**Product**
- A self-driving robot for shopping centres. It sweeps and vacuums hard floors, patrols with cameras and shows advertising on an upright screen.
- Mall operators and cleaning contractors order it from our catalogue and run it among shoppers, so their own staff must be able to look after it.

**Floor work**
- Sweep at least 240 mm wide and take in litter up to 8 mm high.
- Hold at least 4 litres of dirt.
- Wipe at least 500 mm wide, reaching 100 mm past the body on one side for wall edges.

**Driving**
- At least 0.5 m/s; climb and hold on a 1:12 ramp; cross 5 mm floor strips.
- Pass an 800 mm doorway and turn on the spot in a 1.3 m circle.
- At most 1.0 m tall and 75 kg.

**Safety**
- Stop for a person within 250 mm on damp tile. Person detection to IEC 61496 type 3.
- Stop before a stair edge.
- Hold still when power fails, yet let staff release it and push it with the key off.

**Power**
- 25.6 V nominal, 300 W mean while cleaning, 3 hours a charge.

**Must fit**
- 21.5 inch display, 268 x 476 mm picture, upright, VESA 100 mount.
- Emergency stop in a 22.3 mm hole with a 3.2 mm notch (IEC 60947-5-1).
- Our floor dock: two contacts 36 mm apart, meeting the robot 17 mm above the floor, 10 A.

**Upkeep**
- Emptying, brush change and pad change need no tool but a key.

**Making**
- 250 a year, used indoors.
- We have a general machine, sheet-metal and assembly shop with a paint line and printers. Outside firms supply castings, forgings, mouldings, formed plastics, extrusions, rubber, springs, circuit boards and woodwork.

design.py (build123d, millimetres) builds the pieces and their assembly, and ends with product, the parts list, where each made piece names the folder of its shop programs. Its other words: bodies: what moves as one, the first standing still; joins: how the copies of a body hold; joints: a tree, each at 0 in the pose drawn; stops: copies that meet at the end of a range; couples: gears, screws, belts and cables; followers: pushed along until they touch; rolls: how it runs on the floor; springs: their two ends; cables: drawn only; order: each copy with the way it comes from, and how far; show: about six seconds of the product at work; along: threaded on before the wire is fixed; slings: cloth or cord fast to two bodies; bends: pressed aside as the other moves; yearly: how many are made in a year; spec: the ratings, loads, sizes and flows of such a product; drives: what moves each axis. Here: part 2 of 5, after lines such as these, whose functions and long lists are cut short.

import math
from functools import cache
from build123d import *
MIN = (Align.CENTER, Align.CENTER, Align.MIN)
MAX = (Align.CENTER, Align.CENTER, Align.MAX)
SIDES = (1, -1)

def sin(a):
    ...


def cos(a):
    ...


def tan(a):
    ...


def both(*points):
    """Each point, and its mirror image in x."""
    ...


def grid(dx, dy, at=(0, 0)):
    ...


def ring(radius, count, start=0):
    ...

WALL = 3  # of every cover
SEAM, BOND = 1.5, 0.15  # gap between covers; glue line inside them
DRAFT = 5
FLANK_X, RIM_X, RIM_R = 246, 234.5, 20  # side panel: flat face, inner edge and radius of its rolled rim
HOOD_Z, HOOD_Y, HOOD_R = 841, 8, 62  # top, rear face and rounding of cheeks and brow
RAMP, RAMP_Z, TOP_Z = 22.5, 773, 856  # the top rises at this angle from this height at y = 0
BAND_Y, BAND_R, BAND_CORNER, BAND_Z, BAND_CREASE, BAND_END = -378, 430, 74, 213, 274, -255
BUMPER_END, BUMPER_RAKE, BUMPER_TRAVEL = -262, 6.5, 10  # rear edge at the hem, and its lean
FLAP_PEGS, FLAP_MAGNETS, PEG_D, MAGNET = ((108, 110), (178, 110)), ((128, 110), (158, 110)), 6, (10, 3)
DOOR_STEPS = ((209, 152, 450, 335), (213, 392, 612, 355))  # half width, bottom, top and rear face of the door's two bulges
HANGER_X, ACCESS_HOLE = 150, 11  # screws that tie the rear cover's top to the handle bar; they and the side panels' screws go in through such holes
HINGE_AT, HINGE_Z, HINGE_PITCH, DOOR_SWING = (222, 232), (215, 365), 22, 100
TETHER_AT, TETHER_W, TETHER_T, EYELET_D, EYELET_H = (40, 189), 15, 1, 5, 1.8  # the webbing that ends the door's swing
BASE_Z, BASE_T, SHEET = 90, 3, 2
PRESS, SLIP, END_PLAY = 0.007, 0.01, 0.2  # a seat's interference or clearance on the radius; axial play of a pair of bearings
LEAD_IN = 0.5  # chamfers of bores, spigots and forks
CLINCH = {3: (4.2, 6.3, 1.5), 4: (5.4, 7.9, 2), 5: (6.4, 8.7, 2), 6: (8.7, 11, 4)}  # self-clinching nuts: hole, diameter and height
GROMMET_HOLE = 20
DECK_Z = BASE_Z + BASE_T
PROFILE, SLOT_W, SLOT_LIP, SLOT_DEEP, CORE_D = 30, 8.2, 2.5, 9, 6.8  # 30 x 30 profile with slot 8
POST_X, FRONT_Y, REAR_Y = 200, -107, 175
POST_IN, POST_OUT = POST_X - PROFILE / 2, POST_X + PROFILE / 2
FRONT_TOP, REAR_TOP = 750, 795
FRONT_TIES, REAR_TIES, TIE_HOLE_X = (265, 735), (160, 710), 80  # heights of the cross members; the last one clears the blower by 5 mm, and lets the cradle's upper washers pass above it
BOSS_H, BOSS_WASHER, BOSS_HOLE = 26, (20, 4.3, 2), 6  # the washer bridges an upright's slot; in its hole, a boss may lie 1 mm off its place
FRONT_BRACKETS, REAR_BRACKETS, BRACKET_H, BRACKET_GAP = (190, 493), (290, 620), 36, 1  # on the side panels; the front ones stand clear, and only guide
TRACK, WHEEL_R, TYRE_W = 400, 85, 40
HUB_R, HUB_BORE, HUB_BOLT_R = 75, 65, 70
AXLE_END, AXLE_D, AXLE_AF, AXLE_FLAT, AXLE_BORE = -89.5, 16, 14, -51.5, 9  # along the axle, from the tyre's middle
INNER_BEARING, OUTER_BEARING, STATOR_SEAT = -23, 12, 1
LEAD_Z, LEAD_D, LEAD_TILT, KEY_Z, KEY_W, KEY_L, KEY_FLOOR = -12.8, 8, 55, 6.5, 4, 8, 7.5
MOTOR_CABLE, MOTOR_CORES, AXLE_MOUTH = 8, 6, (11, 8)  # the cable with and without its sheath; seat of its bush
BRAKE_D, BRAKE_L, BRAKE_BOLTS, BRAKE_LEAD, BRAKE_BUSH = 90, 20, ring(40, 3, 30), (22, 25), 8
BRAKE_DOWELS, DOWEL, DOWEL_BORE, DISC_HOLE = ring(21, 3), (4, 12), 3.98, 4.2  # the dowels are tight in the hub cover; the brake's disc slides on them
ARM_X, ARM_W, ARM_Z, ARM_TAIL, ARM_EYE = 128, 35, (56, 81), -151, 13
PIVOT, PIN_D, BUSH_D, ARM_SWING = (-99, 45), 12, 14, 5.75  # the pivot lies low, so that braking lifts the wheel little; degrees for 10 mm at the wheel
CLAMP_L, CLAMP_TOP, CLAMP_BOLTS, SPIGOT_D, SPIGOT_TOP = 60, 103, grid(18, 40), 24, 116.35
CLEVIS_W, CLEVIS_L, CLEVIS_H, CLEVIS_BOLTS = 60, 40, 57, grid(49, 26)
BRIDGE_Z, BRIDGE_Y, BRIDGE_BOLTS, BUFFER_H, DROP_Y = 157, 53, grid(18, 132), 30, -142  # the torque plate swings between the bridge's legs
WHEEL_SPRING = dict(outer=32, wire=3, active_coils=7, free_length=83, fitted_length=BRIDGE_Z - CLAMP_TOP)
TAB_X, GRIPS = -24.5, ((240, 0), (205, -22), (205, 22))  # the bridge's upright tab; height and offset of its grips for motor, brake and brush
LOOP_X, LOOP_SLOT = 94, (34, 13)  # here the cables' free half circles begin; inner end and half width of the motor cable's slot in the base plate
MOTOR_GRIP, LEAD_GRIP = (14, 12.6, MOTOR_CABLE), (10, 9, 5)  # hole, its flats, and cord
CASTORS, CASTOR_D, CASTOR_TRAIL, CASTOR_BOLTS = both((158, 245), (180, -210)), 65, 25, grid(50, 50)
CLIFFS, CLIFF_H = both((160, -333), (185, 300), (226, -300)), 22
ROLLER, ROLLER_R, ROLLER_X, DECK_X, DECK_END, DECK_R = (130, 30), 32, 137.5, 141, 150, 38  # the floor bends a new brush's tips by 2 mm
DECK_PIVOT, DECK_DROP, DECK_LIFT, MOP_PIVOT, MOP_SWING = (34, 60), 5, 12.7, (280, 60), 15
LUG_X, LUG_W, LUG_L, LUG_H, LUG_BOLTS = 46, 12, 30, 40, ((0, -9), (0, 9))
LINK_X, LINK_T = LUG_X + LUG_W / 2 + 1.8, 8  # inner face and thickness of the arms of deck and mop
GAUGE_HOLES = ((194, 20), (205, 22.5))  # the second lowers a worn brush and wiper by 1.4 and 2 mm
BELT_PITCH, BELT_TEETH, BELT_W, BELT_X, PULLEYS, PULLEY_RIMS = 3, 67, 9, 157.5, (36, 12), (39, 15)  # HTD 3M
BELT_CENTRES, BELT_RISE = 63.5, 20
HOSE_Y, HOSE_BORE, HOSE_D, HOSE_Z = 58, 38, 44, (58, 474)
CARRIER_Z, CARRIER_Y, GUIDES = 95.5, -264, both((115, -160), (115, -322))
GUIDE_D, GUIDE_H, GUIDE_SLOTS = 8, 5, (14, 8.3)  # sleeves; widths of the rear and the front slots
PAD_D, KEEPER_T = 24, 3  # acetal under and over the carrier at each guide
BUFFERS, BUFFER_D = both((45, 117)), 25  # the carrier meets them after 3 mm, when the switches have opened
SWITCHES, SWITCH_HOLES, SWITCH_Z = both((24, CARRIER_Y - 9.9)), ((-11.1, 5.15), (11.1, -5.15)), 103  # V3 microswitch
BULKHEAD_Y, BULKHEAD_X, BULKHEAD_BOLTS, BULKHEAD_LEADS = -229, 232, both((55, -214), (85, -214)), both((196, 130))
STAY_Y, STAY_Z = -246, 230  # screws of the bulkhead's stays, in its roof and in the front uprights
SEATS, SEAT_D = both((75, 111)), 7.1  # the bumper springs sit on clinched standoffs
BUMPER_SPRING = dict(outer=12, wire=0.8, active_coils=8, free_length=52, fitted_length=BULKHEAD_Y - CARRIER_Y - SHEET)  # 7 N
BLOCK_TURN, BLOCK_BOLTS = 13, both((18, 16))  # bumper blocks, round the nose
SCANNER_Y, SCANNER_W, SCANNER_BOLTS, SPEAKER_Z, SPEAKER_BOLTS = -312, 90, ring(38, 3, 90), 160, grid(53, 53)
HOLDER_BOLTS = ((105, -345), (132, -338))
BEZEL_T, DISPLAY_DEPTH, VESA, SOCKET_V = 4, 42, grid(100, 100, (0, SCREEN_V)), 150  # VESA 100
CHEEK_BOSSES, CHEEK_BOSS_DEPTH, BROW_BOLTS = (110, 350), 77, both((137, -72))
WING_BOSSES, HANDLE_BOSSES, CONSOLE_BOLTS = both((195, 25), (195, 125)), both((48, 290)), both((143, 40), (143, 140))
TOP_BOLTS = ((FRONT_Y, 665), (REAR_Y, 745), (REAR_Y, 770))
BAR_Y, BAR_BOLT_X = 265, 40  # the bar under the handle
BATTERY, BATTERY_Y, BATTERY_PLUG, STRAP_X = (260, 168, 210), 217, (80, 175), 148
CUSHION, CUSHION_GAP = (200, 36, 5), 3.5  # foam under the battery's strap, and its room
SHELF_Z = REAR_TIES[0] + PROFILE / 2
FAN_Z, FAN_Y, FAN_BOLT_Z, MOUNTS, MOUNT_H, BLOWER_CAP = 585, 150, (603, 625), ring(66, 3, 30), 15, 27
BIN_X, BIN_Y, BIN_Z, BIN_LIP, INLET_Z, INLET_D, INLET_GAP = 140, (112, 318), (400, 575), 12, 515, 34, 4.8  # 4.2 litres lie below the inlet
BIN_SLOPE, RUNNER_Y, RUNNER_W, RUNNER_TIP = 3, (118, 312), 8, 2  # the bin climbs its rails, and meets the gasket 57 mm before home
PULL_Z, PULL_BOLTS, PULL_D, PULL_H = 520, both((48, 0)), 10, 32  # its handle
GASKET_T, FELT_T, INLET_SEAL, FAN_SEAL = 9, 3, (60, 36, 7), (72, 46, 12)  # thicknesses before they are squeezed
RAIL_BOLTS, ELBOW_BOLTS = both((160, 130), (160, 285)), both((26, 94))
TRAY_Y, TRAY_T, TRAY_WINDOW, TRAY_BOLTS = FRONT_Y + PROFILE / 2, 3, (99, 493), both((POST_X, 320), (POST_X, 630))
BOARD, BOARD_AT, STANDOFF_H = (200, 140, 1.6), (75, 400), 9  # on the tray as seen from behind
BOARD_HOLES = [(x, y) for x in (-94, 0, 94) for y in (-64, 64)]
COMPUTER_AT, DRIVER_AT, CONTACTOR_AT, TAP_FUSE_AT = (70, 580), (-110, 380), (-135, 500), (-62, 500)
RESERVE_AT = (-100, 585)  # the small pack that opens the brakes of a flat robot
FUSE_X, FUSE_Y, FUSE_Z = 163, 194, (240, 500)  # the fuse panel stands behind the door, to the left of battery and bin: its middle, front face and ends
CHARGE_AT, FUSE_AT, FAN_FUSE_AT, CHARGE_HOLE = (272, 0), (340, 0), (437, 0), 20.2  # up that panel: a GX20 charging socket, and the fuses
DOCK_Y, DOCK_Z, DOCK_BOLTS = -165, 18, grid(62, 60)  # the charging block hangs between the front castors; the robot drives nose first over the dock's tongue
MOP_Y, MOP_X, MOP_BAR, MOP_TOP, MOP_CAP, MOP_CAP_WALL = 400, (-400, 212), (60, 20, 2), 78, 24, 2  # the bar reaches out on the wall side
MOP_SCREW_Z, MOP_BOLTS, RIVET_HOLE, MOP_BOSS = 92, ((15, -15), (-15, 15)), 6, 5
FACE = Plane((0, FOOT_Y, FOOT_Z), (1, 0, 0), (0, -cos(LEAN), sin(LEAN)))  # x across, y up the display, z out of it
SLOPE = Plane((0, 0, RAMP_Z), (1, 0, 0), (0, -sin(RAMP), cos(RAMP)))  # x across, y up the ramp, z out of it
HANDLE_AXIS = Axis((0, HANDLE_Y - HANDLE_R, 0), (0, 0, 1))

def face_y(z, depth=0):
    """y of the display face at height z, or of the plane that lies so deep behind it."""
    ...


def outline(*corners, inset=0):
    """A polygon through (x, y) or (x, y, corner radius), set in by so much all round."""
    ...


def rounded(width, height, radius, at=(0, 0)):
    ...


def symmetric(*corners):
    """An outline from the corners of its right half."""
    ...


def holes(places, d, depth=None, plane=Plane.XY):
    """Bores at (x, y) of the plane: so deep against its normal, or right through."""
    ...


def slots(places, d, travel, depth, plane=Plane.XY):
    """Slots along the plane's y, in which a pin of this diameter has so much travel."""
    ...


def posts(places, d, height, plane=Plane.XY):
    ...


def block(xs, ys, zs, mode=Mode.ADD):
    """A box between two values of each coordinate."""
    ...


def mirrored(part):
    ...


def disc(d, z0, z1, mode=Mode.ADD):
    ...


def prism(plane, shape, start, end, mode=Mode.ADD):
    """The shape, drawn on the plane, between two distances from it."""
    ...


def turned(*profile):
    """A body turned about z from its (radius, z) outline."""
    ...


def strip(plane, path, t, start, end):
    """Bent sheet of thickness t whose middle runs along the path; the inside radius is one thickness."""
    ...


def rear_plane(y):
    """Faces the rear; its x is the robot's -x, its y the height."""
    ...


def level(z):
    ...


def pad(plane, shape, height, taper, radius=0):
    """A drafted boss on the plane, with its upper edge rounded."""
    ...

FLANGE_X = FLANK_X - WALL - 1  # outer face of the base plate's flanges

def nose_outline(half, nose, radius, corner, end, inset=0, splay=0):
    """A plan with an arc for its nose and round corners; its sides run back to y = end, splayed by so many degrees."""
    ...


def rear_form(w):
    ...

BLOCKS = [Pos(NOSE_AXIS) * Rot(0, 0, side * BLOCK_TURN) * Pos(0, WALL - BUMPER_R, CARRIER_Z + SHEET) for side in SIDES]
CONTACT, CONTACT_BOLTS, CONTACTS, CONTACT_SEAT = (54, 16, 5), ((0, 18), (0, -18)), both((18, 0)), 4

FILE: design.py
def make_charging_block():
    """A box under the base plate (z = 0), with a ramp at each end; the contacts lie in its sole."""
    sole, half = DOCK_Z - BASE_Z, 38
    side = symmetric((31, sole), (53, sole + 13), (53, 0))
    with BuildPart() as body:
        prism(Plane.YZ, side, -half, half)
        prism(Plane.YZ, symmetric((36, sole + 2 * CONTACT_SEAT), (50, sole + 16), (50, 1)), WALL - half, half - WALL, Mode.SUBTRACT)
        posts(DOCK_BOLTS, 10, -20)
        holes(DOCK_BOLTS, 2.8, 14)
        with BuildSketch(level(sole)), Locations(*CONTACTS):
            SlotOverall(CONTACT[0] + 0.6, CONTACT[1] + 0.6, rotation=90)
        extrude(amount=CONTACT_SEAT, mode=Mode.SUBTRACT)
        holes(shifted(CONTACT_BOLTS, *CONTACTS), 3.4)
        holes(CONTACTS, 6)  # each lead is soldered to its contact
    return body.part


def make_charging_contact():
    with BuildPart() as contact:
        with BuildSketch():
            SlotOverall(*CONTACT[:2], rotation=90)
        extrude(amount=CONTACT[2])
        holes(CONTACT_BOLTS, 3)
    return contact.part


# ---------------------------------------------------------------- base plate and frame
def shifted(points, *origins):
    return [(x + u, y + v) for x, y in origins for u, v in points]


ARMS = both((ARM_X, 0))
LUGS = both((LUG_X, DECK_PIVOT[0]), (LUG_X, MOP_PIVOT[0]))
POSTS = both((POST_X, FRONT_Y), (POST_X, REAR_Y))
CLEVISES = both((ARM_X, PIVOT[0]))
BASE_NUTS = shifted(BRIDGE_BOLTS, *ARMS) + GUIDES + BULKHEAD_BOLTS


def make_base_plate():
    edge, middle = FLANGE_X - BASE_T / 2, BASE_Z + BASE_T / 2
    flat, (end, half) = edge - 1.5 * BASE_T, LOOP_SLOT
    with BuildPart() as plate:
        prism(Plane.XY, symmetric((172, -345, 12), (213, -330, 20), (flat, -307, 15), (flat, 200), (206, 200, 6), (200, 312, 10), (160, 312, 6), (150, 297, 6)),
              BASE_Z, DECK_Z)
        strip(rear_plane(0), [(-edge, 120), (-edge, middle), (edge, middle), (edge, 120)], BASE_T, -215, 200)
        for side in SIDES:  # room for the wheel, its brake, its arm and its cables
            corners = ((70, -42), (136, -42), (168, -93), (224, -93), (224, -45), (227, -30), (227, 30), (224, 45), (224, 93), (168, 93), (136, 42), (70, 42),
                       (70, half), (end, half), (end, -half), (70, -half))
            prism(Plane.XY, outline(*[(side * x, y, 6) for x, y in corners]), BASE_Z - 1, DECK_Z + 1, Mode.SUBTRACT)
        holes([(0, HOSE_Y)], 66)
        holes(shifted(CASTOR_BOLTS, *CASTORS), CLINCH[6][0])
        holes(POSTS, 9)
        holes(shifted(CLEVIS_BOLTS, *CLEVISES) + shifted(LUG_BOLTS, *LUGS), 5.5)
        holes(BASE_NUTS, CLINCH[4][0])
        slots(shifted(SWITCH_HOLES, *SWITCHES), 3.4, 2, BASE_T, level(BASE_Z))  # the switches are set in these
        holes(CLIFFS, 12)
        holes(shifted(DOCK_BOLTS, (0, DOCK_Y)), 4.1)
        holes([(0, DOCK_Y)], GROMMET_HOLE)
        holes(FLAP_PEGS, PEG_D + 0.5, BASE_T, Plane.YZ.offset(FLANGE_X))
    return plate.part


def profile_section():
    half, floor = PROFILE / 2, PROFILE / 2 - SLOT_DEEP
    with BuildSketch() as section:
        RectangleRounded(PROFILE, PROFILE, 2)
        with PolarLocations(0, 4):
            add(symmetric((4.3, floor), (8.25, floor + 4), (8.25, half - SLOT_LIP), (SLOT_W / 2, half - SLOT_LIP), (SLOT_W / 2, half + 1)), mode=Mode.SUBTRACT)
        Circle(CORE_D / 2, mode=Mode.SUBTRACT)
    return section.face()


CORE_TAP = 24  # depth of the M8 thread in a profile's end


def upright(top, ties):
    with BuildPart() as post:
        prism(Plane.XY, profile_section(), 0, top - DECK_Z)
        disc(8, 0, CORE_TAP, Mode.SUBTRACT)
        holes([(0, z - DECK_Z) for z in ties], 9, plane=Plane.YZ)
    return post.part


def make_front_upright():
    return upright(FRONT_TOP, FRONT_TIES)


def make_rear_upright():
    return upright(REAR_TOP, REAR_TIES)


def tie(half):
    with BuildPart() as bar:
        prism(Plane.XY, profile_section(), -half, half)
        for side in SIDES:
            disc(8, side * half, side * (half - CORE_TAP), Mode.SUBTRACT)
    return bar.part


def make_cross_member():
    with BuildPart() as member:
        add(tie(POST_IN))
        holes([(0, side * TIE_HOLE_X) for side in SIDES], 6.6, plane=Plane.YZ)
    return member.part


def make_handle_bar():
    return tie(POST_OUT)


CRADLE_X = RIM_X - SEAM - WALL - BOSS_H  # outer face of its side flanges
CRADLE_Z = (FRONT_TIES[0] + PROFILE / 2, FRONT_TOP)  # its end flanges lie on the cross members
CRADLE_Y, CRADLE_BOLTS = FRONT_Y - PROFILE / 2, both(*[(TIE_HOLE_X, z) for z in FRONT_TIES])  # four tabs lie before them
CHEEK_SCREWS = [FACE.from_local_coords((0, v, -CHEEK_BOSS_DEPTH)) for v in CHEEK_BOSSES]


def make_display_cradle():
    depth, edge = DISPLAY_DEPTH + SHEET / 2, CRADLE_X - SHEET / 2
    low, high = (z + SHEET / 2 for z in CRADLE_Z)
    with BuildPart() as cradle:
        root, tab = CRADLE_Y - 8, CRADLE_Y - SHEET / 2
        strip(Plane.YZ, [(root, low), (face_y(low, depth), low), (face_y(high, depth), high), (root, high)], SHEET, -160, 160)
        for z in CRADLE_Z:
            for side in SIDES:
                block((side * (TIE_HOLE_X + 25), side * 160), (root, TRAY_Y - 2), (z, z + SHEET))
                strip(Plane.YZ, [(root, z + SHEET / 2), (tab, z + SHEET / 2), (tab, z - PROFILE + 3)], SHEET, side * TIE_HOLE_X - 20, side * TIE_HOLE_X + 20)
        shelf = HOOD_Z - WALL - BOSS_H - SHEET / 2
        for x, y in BROW_BOLTS:  # two tabs climb to the brow
            strip(Plane.YZ, [(FRONT_Y, high), (y - 16, high), (y - 16, shelf), (y + 12, shelf)], SHEET, x - 18, x + 18)
        across = Plane(FACE.origin, FACE.x_dir, FACE.y_dir)
        strip(across, [(-edge, CHEEK_BOSS_DEPTH + 11), (-edge, depth), (edge, depth), (edge, CHEEK_BOSS_DEPTH + 11)], SHEET, CHEEK_BOSSES[0] - 25, CHEEK_BOSSES[1] + 25)
        back = FACE.offset(-DISPLAY_DEPTH)
        holes(VESA, 4.5, SHEET, back)
        prism(back, rounded(110, 50, 10, (0, SOCKET_V)), -SHEET, 0, Mode.SUBTRACT)
        holes([(p.Y, p.Z) for p in CHEEK_SCREWS], BOSS_HOLE, plane=Plane.YZ)
        holes(CRADLE_BOLTS, CLINCH[6][0], SHEET, rear_plane(CRADLE_Y))
        holes(BROW_BOLTS, BOSS_HOLE, SHEET, level(shelf + SHEET / 2))
    return cradle.part


UNDER_RAMP, UNDER_HANDLE = SLOPE.offset(-WALL - BOSS_H), level(TOP_Z - WALL - BOSS_H)  # upper faces of the top frame
BAR_Z = UNDER_HANDLE.origin.Z - SHEET - PROFILE / 2


def make_top_frame():
    """Carries top cover, console and handle bar, and ties the front uprights to the rear ones."""
    depth, edge, flat = WALL + BOSS_H + SHEET / 2, POST_OUT + SHEET / 2, UNDER_HANDLE.origin.Z - SHEET / 2
    start, bend = (SLOPE.from_local_coords((0, v, -depth)) for v in (180, (flat - RAMP_Z + depth * cos(RAMP)) / sin(RAMP)))
    root = -depth - 1.5 * SHEET
    with BuildPart() as frame:
        strip(Plane(SLOPE.origin, SLOPE.x_dir, SLOPE.y_dir), [(-edge, 50), (-edge, depth), (edge, depth), (edge, 50)], SHEET, 0, 195)
        strip(Plane.YZ, [(start.Y, start.Z), (bend.Y, bend.Z), (304, flat)], SHEET, -70, 70)
        web = outline((195, root), (0, root), (-10, root - 8), (-155, root - 8, 6), (-155, -74, 6), (-20, -74), (120, -108), (166, -108, 6),
                      (266, -88, 6), (279, -57, 6), (205, root - 8))
        for side in SIDES:
            prism(Plane(SLOPE.origin, SLOPE.y_dir, SLOPE.x_dir), web, side * POST_OUT, side * (POST_OUT + SHEET))
        prism(UNDER_RAMP, rounded(220, 150, 15, (0, 97)), -SHEET, 0, Mode.SUBTRACT)
        prism(UNDER_HANDLE, rounded(52, 40, 6, (0, 305)), -SHEET, 0, Mode.SUBTRACT)  # room for the stop button's contacts
        holes(WING_BOSSES + CONSOLE_BOLTS, BOSS_HOLE, SHEET, UNDER_RAMP)
        holes(HANDLE_BOSSES, BOSS_HOLE)
        holes(both((BAR_BOLT_X, BAR_Y)), 5.5)
        holes(TOP_BOLTS, 5.5, plane=Plane.YZ)
        holes([(BAR_Y, BAR_Z)], 9, plane=Plane.YZ)
    return frame.part


HANGER_R = math.hypot(HANGER_X, BAR_Y - HANDLE_AXIS.position.Y)
HANGER_Z, HANGER_SEAT = BAR_Z - PROFILE / 2, 6


def make_cover_hanger():
    """Bonded on the slope inside the rear cover; a screw from below draws it under the handle bar."""
    at = (0, HANDLE_AXIS.position.Y + HANGER_R)
    with BuildPart() as hanger:
        with Locations((*at, HANGER_Z)):
            Cone(20, 9, 60, align=MAX)
        add(rear_form(WALL), mode=Mode.INTERSECT)
        holes([at], 5.5)
        holes([at], ACCESS_HOLE, 60, level(HANGER_Z - HANGER_SEAT))
    return hanger.part


def make_bulkhead():
    """Rear wall and roof of the scanner slot."""
    foot, roof = DECK_Z + SHEET / 2, BAND_Z + SHEET / 2
    with BuildPart() as wall:
        strip(Plane.YZ, [(BULKHEAD_Y + 25, foot), (BULKHEAD_Y, foot), (BULKHEAD_Y, 130)], SHEET, -95, 95)
        strip(Plane.YZ, [(BULKHEAD_Y, DECK_Z + 21), (BULKHEAD_Y, roof), (BULKHEAD_Y - 20, roof)], SHEET, -BULKHEAD_X, BULKHEAD_X)
        prism(Plane.XY, nose_outline(BULKHEAD_X, BAND_Y + 6, BAND_R - 6, BAND_CORNER - 22, BULKHEAD_Y - 10), BAND_Z, BAND_Z + SHEET)
        holes(BULKHEAD_BOLTS + shifted(SCANNER_BOLTS, (0, SCANNER_Y)), 4.5)
        holes([(0, SCANNER_Y)], 60)
        holes(both(*HOLDER_BOLTS), 4.1)
        holes(both((POST_X, STAY_Y)), CLINCH[4][0])
        face = rear_plane(BULKHEAD_Y + 2)
        holes([(0, SPEAKER_Z)], 61, 4, face)
        holes(shifted(SPEAKER_BOLTS, (0, SPEAKER_Z)), CLINCH[3][0], 4, face)
        holes(SEATS, SEAT_D, 4, face)
        holes(BUFFERS, 6.6, 4, face)
        holes(BULKHEAD_LEADS, GROMMET_HOLE, 4, face)
    return wall.part


def make_bulkhead_stay():
    """From the slot's roof back to a front upright."""
    flat, flange = BAND_Z + 1.5 * SHEET, FRONT_Y - PROFILE / 2 - SHEET / 2
    with BuildPart() as stay:
        strip(Plane.YZ, [(STAY_Y - 10, flat), (flange, flat), (flange, STAY_Z + 11)], SHEET, -12, 12)
        holes([(0, STAY_Y)], 4.5)
        holes([(0, STAY_Z)], 5.5, plane=rear_plane(0))
    return stay.part


SHELF_Y = (BATTERY_Y - BATTERY[1] / 2 - 4, 311.2)  # front and rear lip; the door's cam catches behind the rear one

STRAP_BOLTS = both((STRAP_X, BATTERY_Y))


def make_battery_shelf():
    floor, edge = SHELF_Z + SHEET / 2, 167
    with BuildPart() as shelf:
        strip(Plane.YZ, [(SHELF_Y[0], floor + 21), (SHELF_Y[0], floor), (SHELF_Y[1], floor), (SHELF_Y[1], floor + 21)], SHEET, 7 - edge, edge - 7)
        strip(rear_plane(0), [(-edge, floor + 35), (-edge, floor), (edge, floor), (edge, floor + 35)], SHEET, SHELF_Y[0] + 7, SHELF_Y[1] - 7)
        slots(both((STRAP_X, REAR_Y)), 5.5, 3, SHEET, level(SHELF_Z))  # the lip is set to the cam in these
        holes(STRAP_BOLTS, CLINCH[5][0])
        holes([(-TETHER_AT[0], TETHER_AT[1])], CLINCH[4][0], SHEET, rear_plane(SHELF_Y[1] + SHEET / 2))
    return shelf.part


TETHER_Y = (SHELF_Y[1] + SHEET / 2, DOOR_STEPS[0][3] - WALL)  # the faces that its eyelets lie on
OPEN_ANCHOR = Vector(HINGE_AT) + (Vector(TETHER_AT[0], TETHER_Y[1]) - Vector(HINGE_AT)).rotate(Axis.Z, -DOOR_SWING)
TETHER_L = round((OPEN_ANCHOR - Vector(TETHER_AT[0], TETHER_Y[0])).length)  # from hole to hole


def make_door_tether():
    """Folded twice over behind the shut door."""
    x, (lip, door) = TETHER_AT[0], (y + side * EYELET_H / 2 for y, side in zip(TETHER_Y, SIDES))
    near, pitch = x + 18, (door - lip) / 3
    far = round((TETHER_L - 3 * pitch + 2 * x + 2 * near) / 4 + TETHER_T)
    with BuildPart() as tether:
        folds = [(u, lip + k * pitch) for k, ends in enumerate(((x - 14, far), (far, near), (near, far), (far, x - 14))) for u in ends]
        strip(Plane.XY, folds, TETHER_T, TETHER_AT[1] - TETHER_W / 2, TETHER_AT[1] + TETHER_W / 2)
        holes([(-x, TETHER_AT[1])], EYELET_D, plane=rear_plane(0))
    return tether.part


def make_battery_strap():
    foot, edge, top = SHEET / 2, BATTERY[0] / 2 + 1.5, BATTERY[2] + CUSHION_GAP + SHEET / 2
    with BuildPart() as strap:
        strip(rear_plane(0), [(-STRAP_X - 10, foot), (-edge, foot), (-edge, top), (edge, top), (edge, foot), (STRAP_X + 10, foot)], SHEET, -20, 20)
        holes(both((STRAP_X, 0)), 5.5)
    return strap.part


def make_fan_deck():
    middle, edge = FAN_Z + SHEET / 2, POST_IN - SHEET / 2
    with BuildPart() as deck:
        strip(rear_plane(0), [(-edge, FAN_Z + 52), (-edge, middle), (edge, middle), (edge, FAN_Z + 52)], SHEET, 68, 205)
        prism(Plane.XY, symmetric((170, 200), (170, BIN_Y[1] + BIN_LIP, 12)), FAN_Z, FAN_Z + SHEET)
        for x, travel in ((0, 37), *both((9, 31), (18, 13))):  # a grille keeps fingers out of the blower when the bin is out
            slots([(x, FAN_Y)], 7, travel, SHEET, level(FAN_Z))
        holes(shifted(MOUNTS, (0, FAN_Y)), CLINCH[4][0])
        holes(RAIL_BOLTS + ELBOW_BOLTS, 4.1)
        holes([(REAR_Y, z) for z in FAN_BOLT_Z], 5.5, plane=Plane.YZ)
    return deck.part


TRAY = rear_plane(TRAY_Y + TRAY_T)
FUSE_FACE = Plane((FUSE_X, FUSE_Y, 0), (0, 0, 1), (0, -1, 0))  # x up the fuse panel, z forward
UNIT_BOLTS = {COMPUTER_AT: grid(182, 90), DRIVER_AT: grid(130, 109), CONTACTOR_AT: ((0, 28), (0, -28)), FUSE_AT: both((41, 0)), RESERVE_AT: both((37, 0)),
              **dict.fromkeys((FAN_FUSE_AT, TAP_FUSE_AT), both((26, 0)))}
TRAY_UNIT_BOLTS, FUSE_BOLTS = ([p for at in units for p in shifted(UNIT_BOLTS[at], at)]
                               for units in ((COMPUTER_AT, DRIVER_AT, CONTACTOR_AT, TAP_FUSE_AT, RESERVE_AT), (FUSE_AT, FAN_FUSE_AT)))
FUSE_LIDS, FUSE_PANEL_BOLTS = {FUSE_AT: (56, 18), FAN_FUSE_AT: (28, 14)}, ((REAR_Y, FUSE_Z[0] + 10), (REAR_Y, FUSE_Z[1] - 10))


def make_electronics_tray():
    with BuildPart() as tray:
        prism(Plane.XY, rounded(424, 350, 8, (0, 480)), -TRAY_T, 0)
        for at in both((POST_OUT, FRONT_BRACKETS[1])):  # room for the side panels' brackets
            prism(Plane.XY, rounded(2 * PROFILE, BRACKET_H + 16, 6, at), -TRAY_T, 0, Mode.SUBTRACT)
        holes([TRAY_WINDOW], GROMMET_HOLE)
        holes(TRAY_BOLTS, 5.5)
        holes(TRAY_UNIT_BOLTS, CLINCH[4][0])
        holes(shifted(BOARD_HOLES, BOARD_AT), CLINCH[3][0])
    return tray.part


def make_fuse_panel():
    """An angle on the left rear upright. The fuse holders' lids look through it toward the door, and their leads leave forward."""
    leg, flange = POST_IN - SHEET / 2, FUSE_Y + SHEET / 2
    with BuildPart() as panel:
        strip(Plane.XY, [(leg, REAR_Y - PROFILE / 2), (leg, flange), (FUSE_X - 20, flange)], SHEET, *FUSE_Z)
        for at, (long, wide) in FUSE_LIDS.items():
            prism(FUSE_FACE, rounded(long + 1, wide + 1, 2.5, at), -SHEET, 0, Mode.SUBTRACT)
        holes(FUSE_BOLTS, CLINCH[4][0], SHEET, FUSE_FACE)
        holes([CHARGE_AT], CHARGE_HOLE, SHEET, FUSE_FACE)
        holes(FUSE_PANEL_BOLTS, 5.5, SHEET, Plane.YZ.offset(POST_IN))
    return panel.part


def make_control_board():
    with BuildPart() as board:
        prism(Plane.XY, rounded(*BOARD[:2], 3), 0, BOARD[2])
        holes(BOARD_HOLES, 3.2)
    return board.part


# ---------------------------------------------------------------- hub motor and wheel arm; the motor's z is the axle, outward, the arm's z is up
HUB_BOLTS, HUB_TAP, HUB_DRILL = ring(HUB_BOLT_R, 6), 10, 13
HUB_OUTSIDE = ((0, 25), (26, 25), (66, TYRE_W / 2), (HUB_R - 1, TYRE_W / 2), (HUB_R, TYRE_W / 2 - 1), (HUB_R, -TYRE_W / 2))
HUB_INSIDE = ((HUB_BORE + 0.5, -TYRE_W / 2), (HUB_BORE, 0.5 - TYRE_W / 2), (HUB_BORE, 10), (62, 10), (62, OUTER_BEARING), (18, OUTER_BEARING),
              (17.5 - PRESS, OUTER_BEARING + 0.5),
              (17.5 - PRESS, OUTER_BEARING + 10), (15, OUTER_BEARING + 10), (15, OUTER_BEARING + 11))  # seat of a 6003 bearing
COVER_INSIDE = ((22, -13), (22.5, -13.5), (22.5, -17), (HUB_BORE - 0.52, -17), (HUB_BORE - 0.02, -17.5), (HUB_BORE - 0.02, -TYRE_W / 2), (HUB_R, -TYRE_W / 2))
COVER_OUTSIDE = ((HUB_R, -24.5), (HUB_R - 0.5, -25), (31, -25), (26, -31))
COVER_BORE = ((15.5, -31), (15, -30.5), (15, INNER_BEARING), (17.5 - PRESS, INNER_BEARING), (17.5 - PRESS, -13.5), (18, -13))  # seal 17 x 30, 6003 bearing
BOSS_FACE = COVER_OUTSIDE[-1][1]  # the brake's disc floats on three dowels in it
AXLE_SLOT = AXLE_D + 0.2
AXLE_SEAT, AXLE_SHOULDER = 8.5 - SLIP, OUTER_BEARING - END_PLAY  # 17 g6: the inner rings stand still, and slide on
AXLE_INNER = ((AXLE_D / 2 - 0.5, AXLE_END), (AXLE_D / 2, AXLE_END + 0.5), (AXLE_D / 2, -41), (AXLE_SEAT, -39), (AXLE_SEAT, INNER_BEARING + 10),
              (11, INNER_BEARING + 10))
AXLE_OUTER = ((11, STATOR_SEAT), (10 - 2 * SLIP, STATOR_SEAT), (10 - 2 * SLIP, AXLE_SHOULDER - 0.3), (9.7, AXLE_SHOULDER), (AXLE_SEAT, AXLE_SHOULDER),
              (AXLE_SEAT, OUTER_BEARING + 9.5), (8, OUTER_BEARING + 10))
LEAD = Plane((0, 0, LEAD_Z), (1, 0, 0), (0, sin(LEAD_TILT), cos(LEAD_TILT)))  # the cable climbs out of the axle's bore
AXLE_DEPTH = LEAD_Z + 4  # where the bore ends


def make_wheel_hub():
    with BuildPart() as hub:
        add(turned(*HUB_OUTSIDE, *HUB_INSIDE, (0, HUB_INSIDE[-1][1])))
        holes(HUB_BOLTS, 4, HUB_TAP, level(HUB_TAP - TYRE_W / 2))
        holes(HUB_BOLTS, 3.3, HUB_DRILL, level(HUB_DRILL - TYRE_W / 2))
    return hub.part


def make_hub_cover():
    with BuildPart() as cover:
        add(turned(*COVER_INSIDE, *COVER_OUTSIDE, *COVER_BORE))
        holes(HUB_BOLTS, 4.5)
        holes(BRAKE_DOWELS, DOWEL_BORE, DOWEL[1] / 2, level(BOSS_FACE + DOWEL[1] / 2))
    return cover.part


def make_torque_plate():
    """Sits on the axle's flats, between their shoulder and the arm, and carries the brake."""
    with BuildPart() as plate:
        disc(BRAKE_D, 0, BASE_T)
        with BuildSketch():
            Circle(AXLE_SLOT / 2)
            Rectangle(2 * AXLE_D, AXLE_AF + 0.2, mode=Mode.INTERSECT)
        extrude(amount=BASE_T, mode=Mode.SUBTRACT)
        holes(BRAKE_BOLTS, 4.5)
        holes([BRAKE_LEAD], BRAKE_BUSH)
    return plate.part


def make_wheel_axle():
    with BuildPart() as axle:
        add(turned((0, AXLE_END), *AXLE_INNER, *AXLE_OUTER, (0, AXLE_OUTER[-1][1])))
        disc(AXLE_BORE, AXLE_END, AXLE_DEPTH, Mode.SUBTRACT)
        disc(AXLE_MOUTH[0], AXLE_END, AXLE_END + AXLE_MOUTH[1], Mode.SUBTRACT)
        holes([(0, 0)], LEAD_D, 25, LEAD.offset(25))
        for side in SIDES:
            block((-10, 10), (side * AXLE_AF / 2, side * 10), (AXLE_END, AXLE_FLAT), Mode.SUBTRACT)
        with BuildSketch(Plane.YZ.offset(KEY_FLOOR)), Locations((0, KEY_Z)):
            SlotOverall(KEY_L, KEY_W, rotation=90)
        extrude(amount=5, mode=Mode.SUBTRACT)
    return axle.part


def make_tyre():
    with BuildPart() as tyre:
        add(turned((HUB_R + 0.02, -TYRE_W / 2), (WHEEL_R, -TYRE_W / 2, 6), (WHEEL_R, TYRE_W / 2, 6), (HUB_R + 0.02, TYRE_W / 2)))
    return tyre.part


def pivot_mouths(part, d, x):
    """The edges of a bore along x, in the faces at +x and -x."""
    return [e for e in part.edges().filter_by(GeomType.CIRCLE) if abs(e.radius - d / 2) < 0.01 and abs(abs(e.arc_center.X) - x) < 0.01]


def arm_outline():
    """Its keel reaches down to the pivot; its tail meets the drop stop."""
    (low, high), (y, z) = ARM_Z, PIVOT
    return outline((ARM_TAIL, high), (ARM_TAIL, high - ARM_EYE), (y - ARM_EYE, z - ARM_EYE, 15), (y + ARM_EYE, z - ARM_EYE, 15), (-45, low, 25),
                   (CLAMP_L / 2, low), (CLAMP_L / 2, high))


def make_wheel_arm():
    with BuildPart() as arm:
        prism(Plane.YZ, arm_outline(), -ARM_W / 2, ARM_W / 2)
        block((-ARM_W, ARM_W), (-AXLE_SLOT / 2, AXLE_SLOT / 2), (WHEEL_R - AXLE_AF / 2, WHEEL_R), Mode.SUBTRACT)
        holes(CLAMP_BOLTS, 9)
        holes([PIVOT], BUSH_D, plane=Plane.YZ)
        chamfer(pivot_mouths(arm, BUSH_D, ARM_W / 2), LEAD_IN)
    return arm.part


CLAMP_Z = ARM_Z[1] + 0.5  # the gap lets the screws draw the cap down on the flats; they are tightened crosswise to 7 N m and no more, since the axle is hollow


def make_axle_cap():
    with BuildPart() as cap:
        block((-ARM_W / 2, ARM_W / 2), (-CLAMP_L / 2, CLAMP_L / 2), (CLAMP_Z, CLAMP_TOP))
        disc(SPIGOT_D, CLAMP_TOP, SPIGOT_TOP)
        chamfer(cap.edges().sort_by(Axis.Z)[-1], 2 * LEAD_IN)
        block((-ARM_W, ARM_W), (-AXLE_SLOT / 2, AXLE_SLOT / 2), (CLAMP_Z, WHEEL_R + AXLE_AF / 2), Mode.SUBTRACT)
        holes(CLAMP_BOLTS, 8)
    return cap.part


CLEVIS_GAP, CLEVIS_WEB, TAP_DEPTH, TAP_DRILL = ARM_W + 2.4, 4, 12, 15


def blind_m5(places):
    holes(places, 5, TAP_DEPTH)
    holes(places, 4.2, TAP_DRILL)

def make_arm_clevis():
    with BuildPart() as clevis:
        Box(CLEVIS_W, CLEVIS_L, CLEVIS_H, align=MAX)
        block((-CLEVIS_GAP / 2, CLEVIS_GAP / 2), (-CLEVIS_L, CLEVIS_L), (-CLEVIS_H, -CLEVIS_WEB), Mode.SUBTRACT)
        chamfer([e for e in clevis.edges().filter_by(Axis.Y).group_by(Axis.Z)[0] if abs(e.center().X) < CLEVIS_GAP / 2 + 1], 2 * LEAD_IN)
        holes([(0, PIVOT[1] - BASE_Z)], PIN_D, plane=Plane.YZ)
        chamfer(pivot_mouths(clevis, PIN_D, CLEVIS_W / 2), LEAD_IN)
        blind_m5(CLEVIS_BOLTS)
    return clevis.part


PIN_R, GROOVE_Z, GROOVE_D, GROOVE_W = PIN_D / 2 - 0.025, -CLEVIS_W - 0.2, 9, 1.2  # DIN 6799 9
PIN_CENTRE = 1.5  # depth of the lathe centre in its tip
PIN_PROFILE = ((PIN_R - 0.8, GROOVE_Z - 4.3), (PIN_R, GROOVE_Z - 3.5), (PIN_R, 0), (8, 0), (8, 3))


def make_arm_pin():
    with BuildPart() as pin:
        add(turned((0, PIN_PROFILE[0][1] + PIN_CENTRE), (PIN_CENTRE, PIN_PROFILE[0][1]), *PIN_PROFILE, (0, PIN_PROFILE[-1][1])))
        add(turned((GROOVE_D / 2, GROOVE_Z), (PIN_D, GROOVE_Z), (PIN_D, GROOVE_Z - GROOVE_W), (GROOVE_D / 2, GROOVE_Z - GROOVE_W)), mode=Mode.SUBTRACT)
    return pin.part


def relief_hole(grip, more=0):
    d, flats, _ = grip
    with BuildSketch() as hole:
        Circle(d / 2 + more)
        Rectangle(2 * d, flats + 2 * more, mode=Mode.INTERSECT)
    return hole.face()


TAB = Plane((TAB_X + BASE_T / 2, 0, -DECK_Z), (0, 0, 1), (1, 0, 0))  # outer face of the bridge's tab: x is the height over the floor
TAB_RIM = 13


def make_spring_bridge():
    """Seats the wheel's spring and bump stop. Its tab holds the cables, which hang from it to the arm in half circles of nine diameters' radius."""
    foot, top, toe = BASE_T / 2, BRIDGE_Z - DECK_Z + BASE_T / 2, BRIDGE_BOLTS[0][1] + 9
    (head, _), _, (shoulder, half) = [(z + TAB_RIM, y + TAB_RIM) for z, y in GRIPS]
    with BuildPart() as bridge:
        strip(Plane.YZ, [(-toe, foot), (-BRIDGE_Y, foot), (-BRIDGE_Y, top), (BRIDGE_Y, top), (BRIDGE_Y, foot), (toe, foot)], BASE_T, -17, 17)
        strip(Plane.XZ, [(0, top), (TAB_X, top), (TAB_X, head - DECK_Z)], BASE_T, -half, half)
        for side in SIDES:
            prism(TAB, rounded(100, 40, 3, (shoulder + 50, side * (TAB_RIM + 20))), -BASE_T, 0, Mode.SUBTRACT)
        for at, grip in zip(GRIPS, (MOTOR_GRIP, LEAD_GRIP, LEAD_GRIP)):
            with BuildSketch(TAB), Locations(at):  # open to the edge, so that a cable goes in with its plug on
                add(relief_hole(grip))
                Rectangle(TAB_RIM + 1, grip[2] + 0.5, align=(Align.MIN, Align.CENTER))
            extrude(amount=-BASE_T, mode=Mode.SUBTRACT)
        holes(BRIDGE_BOLTS, 4.5)
        holes([(0, 0)], 6.6)
    return bridge.part


def coil(outer, wire, fitted_length, **_):
    with BuildPart() as spring:
        disc(outer, 0, fitted_length)
        disc(outer - 2 * wire, 0, fitted_length, Mode.SUBTRACT)
    return spring.part


def make_wheel_spring():
    return coil(**WHEEL_SPRING)


# ---------------------------------------------------------------- bumper guide
BLOCK_SCREWS = [(place * Pos(x, y)).position for place in BLOCKS for x, y in BLOCK_BOLTS]


def make_bumper_carrier():
    """The front slots guide and stop it. Two ribbed tails reach under the bulkhead to the rear slots, which keep it level under a low
    push, and let it turn a little when a corner is struck."""
    middle, (x, y) = CARRIER_Z + SHEET / 2, GUIDES[0]
    inner, rib, tail = x - 14, x + 19, y + 14
    with BuildPart() as carrier:
        prism(Plane.XY, symmetric((60, -384), (140, -366, 6), (140, -350, 3), (rib - 3, -350), (rib - 3, tail), (inner, tail, 6), (inner, CARRIER_Y - 10)),
              CARRIER_Z, CARRIER_Z + SHEET)
        for side in SIDES:
            strip(rear_plane(0), [(side * x, middle), (side * rib, middle), (side * rib, CARRIER_Z + 15)], SHEET, -345, tail)
        strip(Plane.YZ, [(CARRIER_Y - 15, middle), (CARRIER_Y, middle), (CARRIER_Y, BUFFERS[0][1] + 14)], SHEET, 5 - inner, inner - 5)
        block((-52, 52), (SWITCHES[0][1] - 12 - BUMPER_TRAVEL - 1, CARRIER_Y + 2), (CARRIER_Z, SWITCH_Z + 1), Mode.SUBTRACT)
        for guides, width in zip((GUIDES[:2], GUIDES[2:]), GUIDE_SLOTS):
            slots(shifted([(0, -BUMPER_TRAVEL / 2)], *guides), width, BUMPER_TRAVEL - 0.3, SHEET, level(CARRIER_Z))
        holes([(p.X, p.Y) for p in BLOCK_SCREWS], 4.1)
        holes(SEATS, SEAT_D, plane=rear_plane(0))
    return carrier.part


def make_slide_pad():
    return washer(PAD_D, GUIDE_SLOTS[1], CARRIER_Z - DECK_Z)


def make_guide_keeper():
    return washer(PAD_D, 4.3, KEEPER_T)


def make_switch_block():
    """Stands in the carrier's window, under both switches."""
    with BuildPart() as stand:
        prism(Plane.XY, rounded(92, 18, 3), 0, SWITCH_Z - DECK_Z)
        holes(shifted(SWITCH_HOLES, *[(x, 0) for x, _ in SWITCHES]), 3.4)
    return stand.part


def make_bumper_spring():
    return coil(**BUMPER_SPRING)


# ---------------------------------------------------------------- brush deck and air path
def make_pivot_lug():
    with BuildPart() as lug:
        Box(LUG_W, LUG_L, LUG_H, align=MAX)
        holes([(0, DECK_PIVOT[1] - BASE_Z)], 6, plane=Plane.YZ)
        blind_m5(LUG_BOLTS)
    return lug.part


MOTOR = (ROLLER[0] - BELT_CENTRES * cos(BELT_RISE), ROLLER[1] + BELT_CENTRES * sin(BELT_RISE))
MOTOR_BOLTS = shifted(ring(14.5, 2, 90 - BELT_RISE), MOTOR)
CAP_BOLTS = shifted([(41 * cos(a), 41 * sin(a)) for a in (25, 138)], ROLLER)
GUARD_BOLTS = shifted(((-42, -6.5), (-38, 34)), ROLLER)
CAP_SEAT = (22.05, 7)  # a 608 bearing is bonded in
MOUTH_Z, SKID_Z, PORT_TAP = 14, 5, 14  # lower edges of the hood and of its end caps; depth of the M4 thread in a screw port
LIP_T, LIP_H, LIP_GRIP, FOOT_W, FOOT_TOP = 2, 18, 6, 6.5, 22  # a rubber lip, and the grooved foot that holds it
# y and lower edge of each lip: the rear one wipes the floor; the front one lets dirt of 10 mm through its notches, with three quarters of the 20 l/s, at 7 m/s
LIPS = ((ROLLER[0] - DECK_R - 0.25, 2), (ROLLER[0] + DECK_R + 0.25, 0))
LIP_NOTCHES, NOTCH_PITCH, NOTCH_W, NOTCH_H = 7, 40, (36, 20), 8  # their width below and above
DUCT_Z, DUCT_WALL = (22.5, 47.5), 2.5


def arch(radius):
    y, z = ROLLER
    return outline((y - radius, MOUTH_Z), (y + radius, MOUTH_Z), (y + radius, z + radius, radius - 0.01), (y - radius, z + radius, radius - 0.01))


def hood_section(solid=False):
    """An arch with two screw ports, on two grooved feet."""
    with BuildSketch() as section:
        add(arch(DECK_R))
        with Locations(*CAP_BOLTS):
            Circle(4.5)
        for y, z in LIPS:
            with Locations((y, FOOT_TOP)):
                Rectangle(FOOT_W, FOOT_TOP - z - LIP_H + LIP_GRIP, align=(Align.CENTER, Align.MAX))
        if not solid:
            add(arch(DECK_R - WALL), mode=Mode.SUBTRACT)
            with Locations(*CAP_BOLTS):
                Circle(1.65, mode=Mode.SUBTRACT)
            with Locations(*LIPS):
                Rectangle(LIP_T, LIP_H, align=(Align.CENTER, Align.MIN), mode=Mode.SUBTRACT)
    return section.face()


def hood_window():
    return rounded(84, DUCT_Z[1] - DUCT_Z[0] - 2 * DUCT_WALL, 6, (0, sum(DUCT_Z) / 2))


def make_deck_hood():
    with BuildPart() as hood:
        prism(Plane.YZ, hood_section(), -DECK_X, DECK_X)
        prism(rear_plane(0), hood_window(), 0, ROLLER[0], Mode.SUBTRACT)
        for start in (DECK_X, PORT_TAP - DECK_X):
            holes(CAP_BOLTS, 4, PORT_TAP, Plane.YZ.offset(start))
    return hood.part


def make_deck_lip():
    with BuildPart() as lip:
        Box(2 * DECK_X, LIP_H, LIP_T, align=MIN)
    return lip.part


def make_front_lip():
    """Its teeth taper, so that dirt slips off them into the notches."""
    with BuildPart() as lip:
        add(make_deck_lip())
        with BuildSketch(), Locations((0, -LIP_H / 2)), GridLocations(NOTCH_PITCH, 0, LIP_NOTCHES, 1):
            add(symmetric((NOTCH_W[0] / 2, 0), (NOTCH_W[1] / 2, NOTCH_H, 3)))
        extrude(amount=LIP_T, mode=Mode.SUBTRACT)
    return lip.part


def make_gauge_lug():
    wall, top, (first, low), (last, high) = ROLLER[0] + DECK_R, ROLLER[1] + 11, *GAUGE_HOLES
    with BuildPart() as lug:
        prism(Plane.YZ, outline((wall - 8, FOOT_TOP + 2), (wall + 8, FOOT_TOP + 2), (first - 6, low - 8, 5), (last + 8, high - 8, 5), (last + 8, high + 8, 5),
                                (wall + 8, top), (wall - 8, top)), 0, LINK_T)
        prism(Plane.YZ, arch(DECK_R), 0, LINK_T, Mode.SUBTRACT)
        holes(GAUGE_HOLES, 6, plane=Plane.YZ)
    return lug.part


def make_deck_link():
    """The deck rests on its gauge wheels; the link's horn meets the base plate only where the floor falls away."""
    (y, z), front, reach = DECK_PIVOT, ROLLER[0] - DECK_R, 18
    horn = z + (BASE_Z - z - reach * sin(DECK_DROP)) / cos(DECK_DROP)
    with BuildPart() as link:
        prism(Plane.YZ, outline((y - reach, horn), (y - reach, z - 5, 8), (front - 12, FOOT_TOP + 2, 6), (front + 8, FOOT_TOP + 2), (front + 8, CAP_BOLTS[1][1]),
                                (front - 12, CAP_BOLTS[1][1], 6), (y + 6, z + 12, 10), (y - 6, horn)), 0, LINK_T)
        prism(Plane.YZ, hood_section(solid=True), 0, LINK_T, Mode.SUBTRACT)
        holes([DECK_PIVOT], 8.3, plane=Plane.YZ)
    return link.part


def throat(w):
    return outline((-21 + w, HOSE_Y - 21 + w, 16 - w), (21 - w, HOSE_Y - 21 + w, 16 - w), (52 - w, ROLLER[0] - 30), (w - 52, ROLLER[0] - 30))


def make_deck_duct():
    """From the hood's window forward to the hose."""
    with BuildPart() as duct:
        prism(Plane.XY, throat(0), *DUCT_Z)
        posts([(0, HOSE_Y)], HOSE_BORE, 30, level(DUCT_Z[1] - 1.5))
        chamfer(duct.edges().sort_by(Axis.Z)[-1], 2 * LEAD_IN)
        prism(Plane.XY, throat(DUCT_WALL), DUCT_Z[0] + DUCT_WALL, DUCT_Z[1] - DUCT_WALL, Mode.SUBTRACT)
        holes([(0, HOSE_Y)], HOSE_BORE - 5, 40, level(80))
        prism(Plane.YZ, hood_section(solid=True), -DECK_X, DECK_X, Mode.SUBTRACT)
    return duct.part


def deck_end(side):
    """An end wall on a ramped skid, with a lip inside the hood; its bearing seat and screw holes follow."""
    front, rear = LIPS[0][0] - 8, LIPS[1][0] + FOOT_W / 2
    skid = outline((front, MOUTH_Z + 1), (front + 16, SKID_Z), (rear - 13, SKID_Z), (rear, MOUTH_Z - 2), (rear, FOOT_TOP), (front, FOOT_TOP))
    for shape in (hood_section(solid=True), skid):
        prism(Plane.YZ, shape, side * DECK_X, side * DECK_END)
    prism(Plane.YZ, arch(DECK_R - WALL - 0.2) - arch(DECK_R - WALL - 2.2), side * DECK_X, side * (DECK_X - 2.5))


def deck_end_holes(side):
    inner = Plane((side * DECK_X, *ROLLER), (0, 1, 0), (-side, 0, 0))
    holes([(0, 0)], *CAP_SEAT, inner)
    holes([(0, 0)], 17, 20, inner)
    holes(CAP_BOLTS, 4.5, plane=Plane.YZ)


def make_deck_cap():
    """The idle end, behind the brush hatch: two thumb screws hold it."""
    with BuildPart() as cap:
        deck_end(1)
        deck_end_holes(1)
    return cap.part


CAP_RECESS = 3.2  # the screws of the drive cap and of its motor lie under the belt guard
MOTOR_SEAT = DECK_END - DECK_X - CAP_RECESS  # from the motor's face to its washers


def make_drive_cap():
    """The motor's fork is as thick as the cap, so that the belt's pull leaves the pulleys parallel."""
    mount, thick = Plane.YZ.offset(-DECK_X), DECK_END - DECK_X
    with BuildPart() as cap:
        deck_end(-1)
        prism(mount, outline((MOTOR[0] - 24, MOTOR[1] - 14, 8), (84, 13), (ROLLER[0] - 20, 13), (ROLLER[0] - 12, 69.5), (MOTOR[0] - 14, MOTOR[1] + 26, 8)), 0, -thick)
        posts(CAP_BOLTS, 11.5, -thick, mount)
        with BuildSketch(mount):  # the motor comes in from the front, and slides in these slots to tension the belt
            with Locations(*MOTOR_BOLTS):
                SlotCenterToCenter(2, 4.5, rotation=-BELT_RISE)
            with Locations(Location(MOTOR, -BELT_RISE)), Locations((-19, 0)):
                SlotCenterToCenter(40, 18)
        extrude(amount=-thick, mode=Mode.SUBTRACT)
        with BuildSketch(mount.offset(-MOTOR_SEAT)), Locations(MOTOR):
            SlotCenterToCenter(math.dist(*MOTOR_BOLTS), 11.5, rotation=90 - BELT_RISE)
        extrude(amount=-CAP_RECESS, mode=Mode.SUBTRACT)
        holes(GUARD_BOLTS, 2.8, plane=mount)
        deck_end_holes(-1)
        holes(CAP_BOLTS, 8.2, CAP_RECESS, Plane.YZ.offset(CAP_RECESS - DECK_END))
    return cap.part


def belt_hull(gap):
    """The outline round both pulleys' flanges."""
    big, small = (d / 2 + gap for d in PULLEY_RIMS)
    lean = math.degrees(math.acos((big - small) / BELT_CENTRES))
    point = lambda at, radius, a: (at[0] - radius * cos(a - BELT_RISE), at[1] - radius * sin(a - BELT_RISE))
    with BuildSketch() as hull:
        with BuildLine():
            ThreePointArc(*[point(ROLLER, big, a) for a in (lean, 180, -lean)])
            Line(point(ROLLER, big, -lean), point(MOTOR, small, -lean))
            ThreePointArc(*[point(MOTOR, small, a) for a in (-lean, 0, lean)])
            Line(point(MOTOR, small, lean), point(ROLLER, big, lean))
        make_face()
    return hull.face()


GUARD_TAB = 4.5


def make_belt_guard():
    """It clears the floor by 7 mm, above the skid beside it."""
    rim, face = Plane.YZ.offset(-DECK_END), DECK_END - BELT_X - 8
    with BuildPart() as guard:
        prism(rim, belt_hull(3.5), 0, face - 2)
        posts([ROLLER], 28, -9, rim.offset(face))
        posts(GUARD_BOLTS, 11, -GUARD_TAB, rim)
        prism(rim, belt_hull(1.5), 0, face, Mode.SUBTRACT)
        holes([ROLLER], 24, 8, rim.offset(face + 1))
        holes(GUARD_BOLTS, 4.1, plane=rim)
        holes(GUARD_BOLTS, 7.5, 30, rim.offset(-GUARD_TAB))
    return guard.part


SHAFT_ENDS, SHAFT_PIN, SHAFT_FLAT = (-DECK_X - 7, 171), 130, (163, 3.5)
ROLLER_PIN, ROLLER_PIN_BORE = (3, 28), 2.98
ROLLER_SEAT = 4 - SLIP  # 8 g6 for 608 bearings: the drive end is bonded; the idle end floats. With its cap off, the roller slides out through the hatch
SHAFT_IDLE_END = ((3.5, SHAFT_ENDS[0]), (ROLLER_SEAT, SHAFT_ENDS[0] + 0.5), (ROLLER_SEAT, 0.5 - DECK_X), (5, 0.5 - DECK_X))
SHAFT_DRIVE_END = ((3.5, SHAFT_ENDS[1]), (ROLLER_SEAT, SHAFT_ENDS[1] - 0.5), (ROLLER_SEAT, DECK_X), (5, DECK_X))


def make_roller_shaft():
    low, high = SHAFT_ENDS
    with BuildPart() as shaft:
        add(turned((0, low), *SHAFT_IDLE_END, *SHAFT_DRIVE_END[::-1], (0, high)))
        block((SHAFT_FLAT[1], 6), (-6, 6), (SHAFT_FLAT[0], high), Mode.SUBTRACT)
        holes([(0, SHAFT_PIN)], ROLLER_PIN_BORE, plane=Plane.YZ)
    return shaft.part


def washer(outer, inner, thick):
    with BuildPart() as flat:
        disc(outer, 0, thick)
        holes([(0, 0)], inner)
    return flat.part


def make_felt_seal():
    return washer(32, 10, FELT_T)


BIN_AT = (0, sum(BIN_Y) / 2)
BIN_FRONT = Plane((0, BIN_Y[0] + (BIN_Z[1] - WALL - INLET_Z) * tan(DRAFT), INLET_Z), (1, 0, 0), (0, -cos(DRAFT), -sin(DRAFT)))  # at the inlet
BIN_BACK = Plane((0, BIN_Y[1] - (BIN_Z[1] - WALL - PULL_Z) * tan(DRAFT), PULL_Z), (-1, 0, 0), (0, cos(DRAFT), -sin(DRAFT)))  # at the handle


@cache
def bin_form(w):
    """The tub, under a flange that runs out beyond the trimmed rim."""
    rim = BIN_Z[1] - WALL + w
    down = Plane((*BIN_AT, rim), (1, 0, 0), (0, 0, -1))
    inset = w * tan(45 - DRAFT / 2)
    with BuildPart() as form:
        add(pad(down, rounded(2 * (BIN_X - inset), BIN_Y[1] - BIN_Y[0] - 2 * inset, 36 - inset), rim - BIN_Z[0] - w, DRAFT, 18 - w))
        prism(down, rounded(2 * BIN_X + 70, BIN_Y[1] - BIN_Y[0] + 80, 5), -10, 0)
        fillet(form.faces().filter_by(Axis.Z).sort_by(Axis.Z)[1].inner_wires()[0].edges(), 2 + w)
    return form.part


BIN_PAD = 4  # a rubber pad on the door keeps the bin home


def make_dust_bin():
    with BuildPart() as tub:
        add(bin_form(0))
        add(bin_form(WALL), mode=Mode.SUBTRACT)
        block((-BIN_X - BIN_LIP, BIN_X + BIN_LIP), (BIN_Y[0] - BIN_LIP, DOOR_STEPS[1][3] - WALL - BIN_PAD), BIN_Z, Mode.INTERSECT)
        holes([(0, 0)], INLET_D, 10, BIN_FRONT.offset(2))
        holes(PULL_BOLTS, 4.5, 10, BIN_BACK.offset(2))
    return tub.part


def on_ramp(y, under=0):
    """The point of the runners' sole at y, or one so far under it."""
    return y, BIN_Z[1] - WALL - RUNNER_TIP - (y - RUNNER_Y[0]) * tan(BIN_SLOPE) - under


def make_bin_runner():
    """A wedge, cemented under the bin's flange."""
    (front, rear), flange = RUNNER_Y, BIN_Z[1] - WALL - BOND
    with BuildPart() as runner:
        prism(Plane.YZ, outline((front, flange), on_ramp(front), on_ramp(rear), (rear, flange)), -RUNNER_W / 2, RUNNER_W / 2)
    return runner.part


RAIL_Y, RAIL_T, RAIL_MOUTH, RAIL_FLARE, RAIL_PLAY = (113, 325), 4, 30, 9, 0.2


def make_left_bin_rail():
    """Hangs under the fan deck. Its ledge climbs toward the front, and its flared mouth takes a bin that is offered 9 mm aside."""
    (front, rear), wall, ledge = RAIL_Y, BIN_X + BIN_LIP + 1, BIN_X + 3.5
    side = lambda x: ((x, front), (x, rear - RAIL_MOUTH), (x + RAIL_FLARE, rear))
    above = lambda under: outline(on_ramp(front, under), on_ramp(rear, under), (rear, FAN_Z), (front, FAN_Z))
    with BuildPart() as rail:
        prism(Plane.XY, outline(*side(ledge), *side(wall + RAIL_T)[::-1]), BIN_Z[0], FAN_Z)
        prism(Plane.YZ, above(RAIL_PLAY), 0, POST_X, Mode.SUBTRACT)
        prism(Plane.XY, outline(*side(wall), *side(wall + RAIL_T)[::-1]), BIN_Z[0], FAN_Z)
        posts(RAIL_BOLTS[::2], 10, -15, level(FAN_Z))
        prism(Plane.YZ, above(RAIL_PLAY + RAIL_T), 0, POST_X, Mode.INTERSECT)
        holes(RAIL_BOLTS[::2], 2.8, 13, level(FAN_Z))
    return rail.part


def make_right_bin_rail():
    return mirrored(make_left_bin_rail())


GASKET_FRAME = [(2 * BIN_X + more, BIN_Y[1] - BIN_Y[0] + more, radius) for more, radius in ((10, 20), (-10, 10))]


def make_bin_gasket():
    """Soft closed-cell foam, like the next two; each is squeezed by 25 to 33%, at about 5 kPa."""
    with BuildPart() as gasket:
        prism(Plane.XY, rounded(*GASKET_FRAME[0]), -GASKET_T, 0)
        prism(Plane.XY, rounded(*GASKET_FRAME[1]), -GASKET_T, 0, Mode.SUBTRACT)
    return gasket.part


def make_inlet_seal():
    return washer(*INLET_SEAL)


def make_fan_seal():
    return washer(*FAN_SEAL)


def make_hose_elbow():
    """Hangs from the fan deck; its two posts are the bin's front stop."""
    mouth = BIN_FRONT.offset(INLET_GAP)
    corner = mouth.origin + mouth.z_dir * ((mouth.origin.Y - HOSE_Y) / cos(DRAFT))
    foot = Vector(0, HOSE_Y, HOSE_Z[1] - 22)
    with BuildLine() as run:
        FilletPolyline(foot, corner, mouth.origin, radius=30)
    with BuildPart() as elbow:
        posts([(0, 0)], 64, 4, mouth)
        posts(ELBOW_BOLTS, 11.7, -18, level(FAN_Z))
        prism(rear_plane(ELBOW_BOLTS[0][1]), symmetric((14, INLET_Z), (32, FAN_Z - 18), (32, FAN_Z - 8)), -2, 2)
        for d, mode in ((HOSE_BORE, Mode.ADD), (HOSE_BORE - 5, Mode.SUBTRACT)):
            with BuildSketch(Plane(foot)):
                Circle(d / 2)
            sweep(path=run.wire(), mode=mode)
        holes(ELBOW_BOLTS, 2.8, 14, level(FAN_Z))
    return elbow.part


# ---------------------------------------------------------------- mop
MOP_BLOCKS = both((LINK_X + LINK_T / 2, MOP_Y))
MOP_FORK, TONGUE = 20, (MOP_TOP + 3, MOP_SCREW_Z + 8)  # twice the reach of a cheek; lower and upper edge of an arm's end
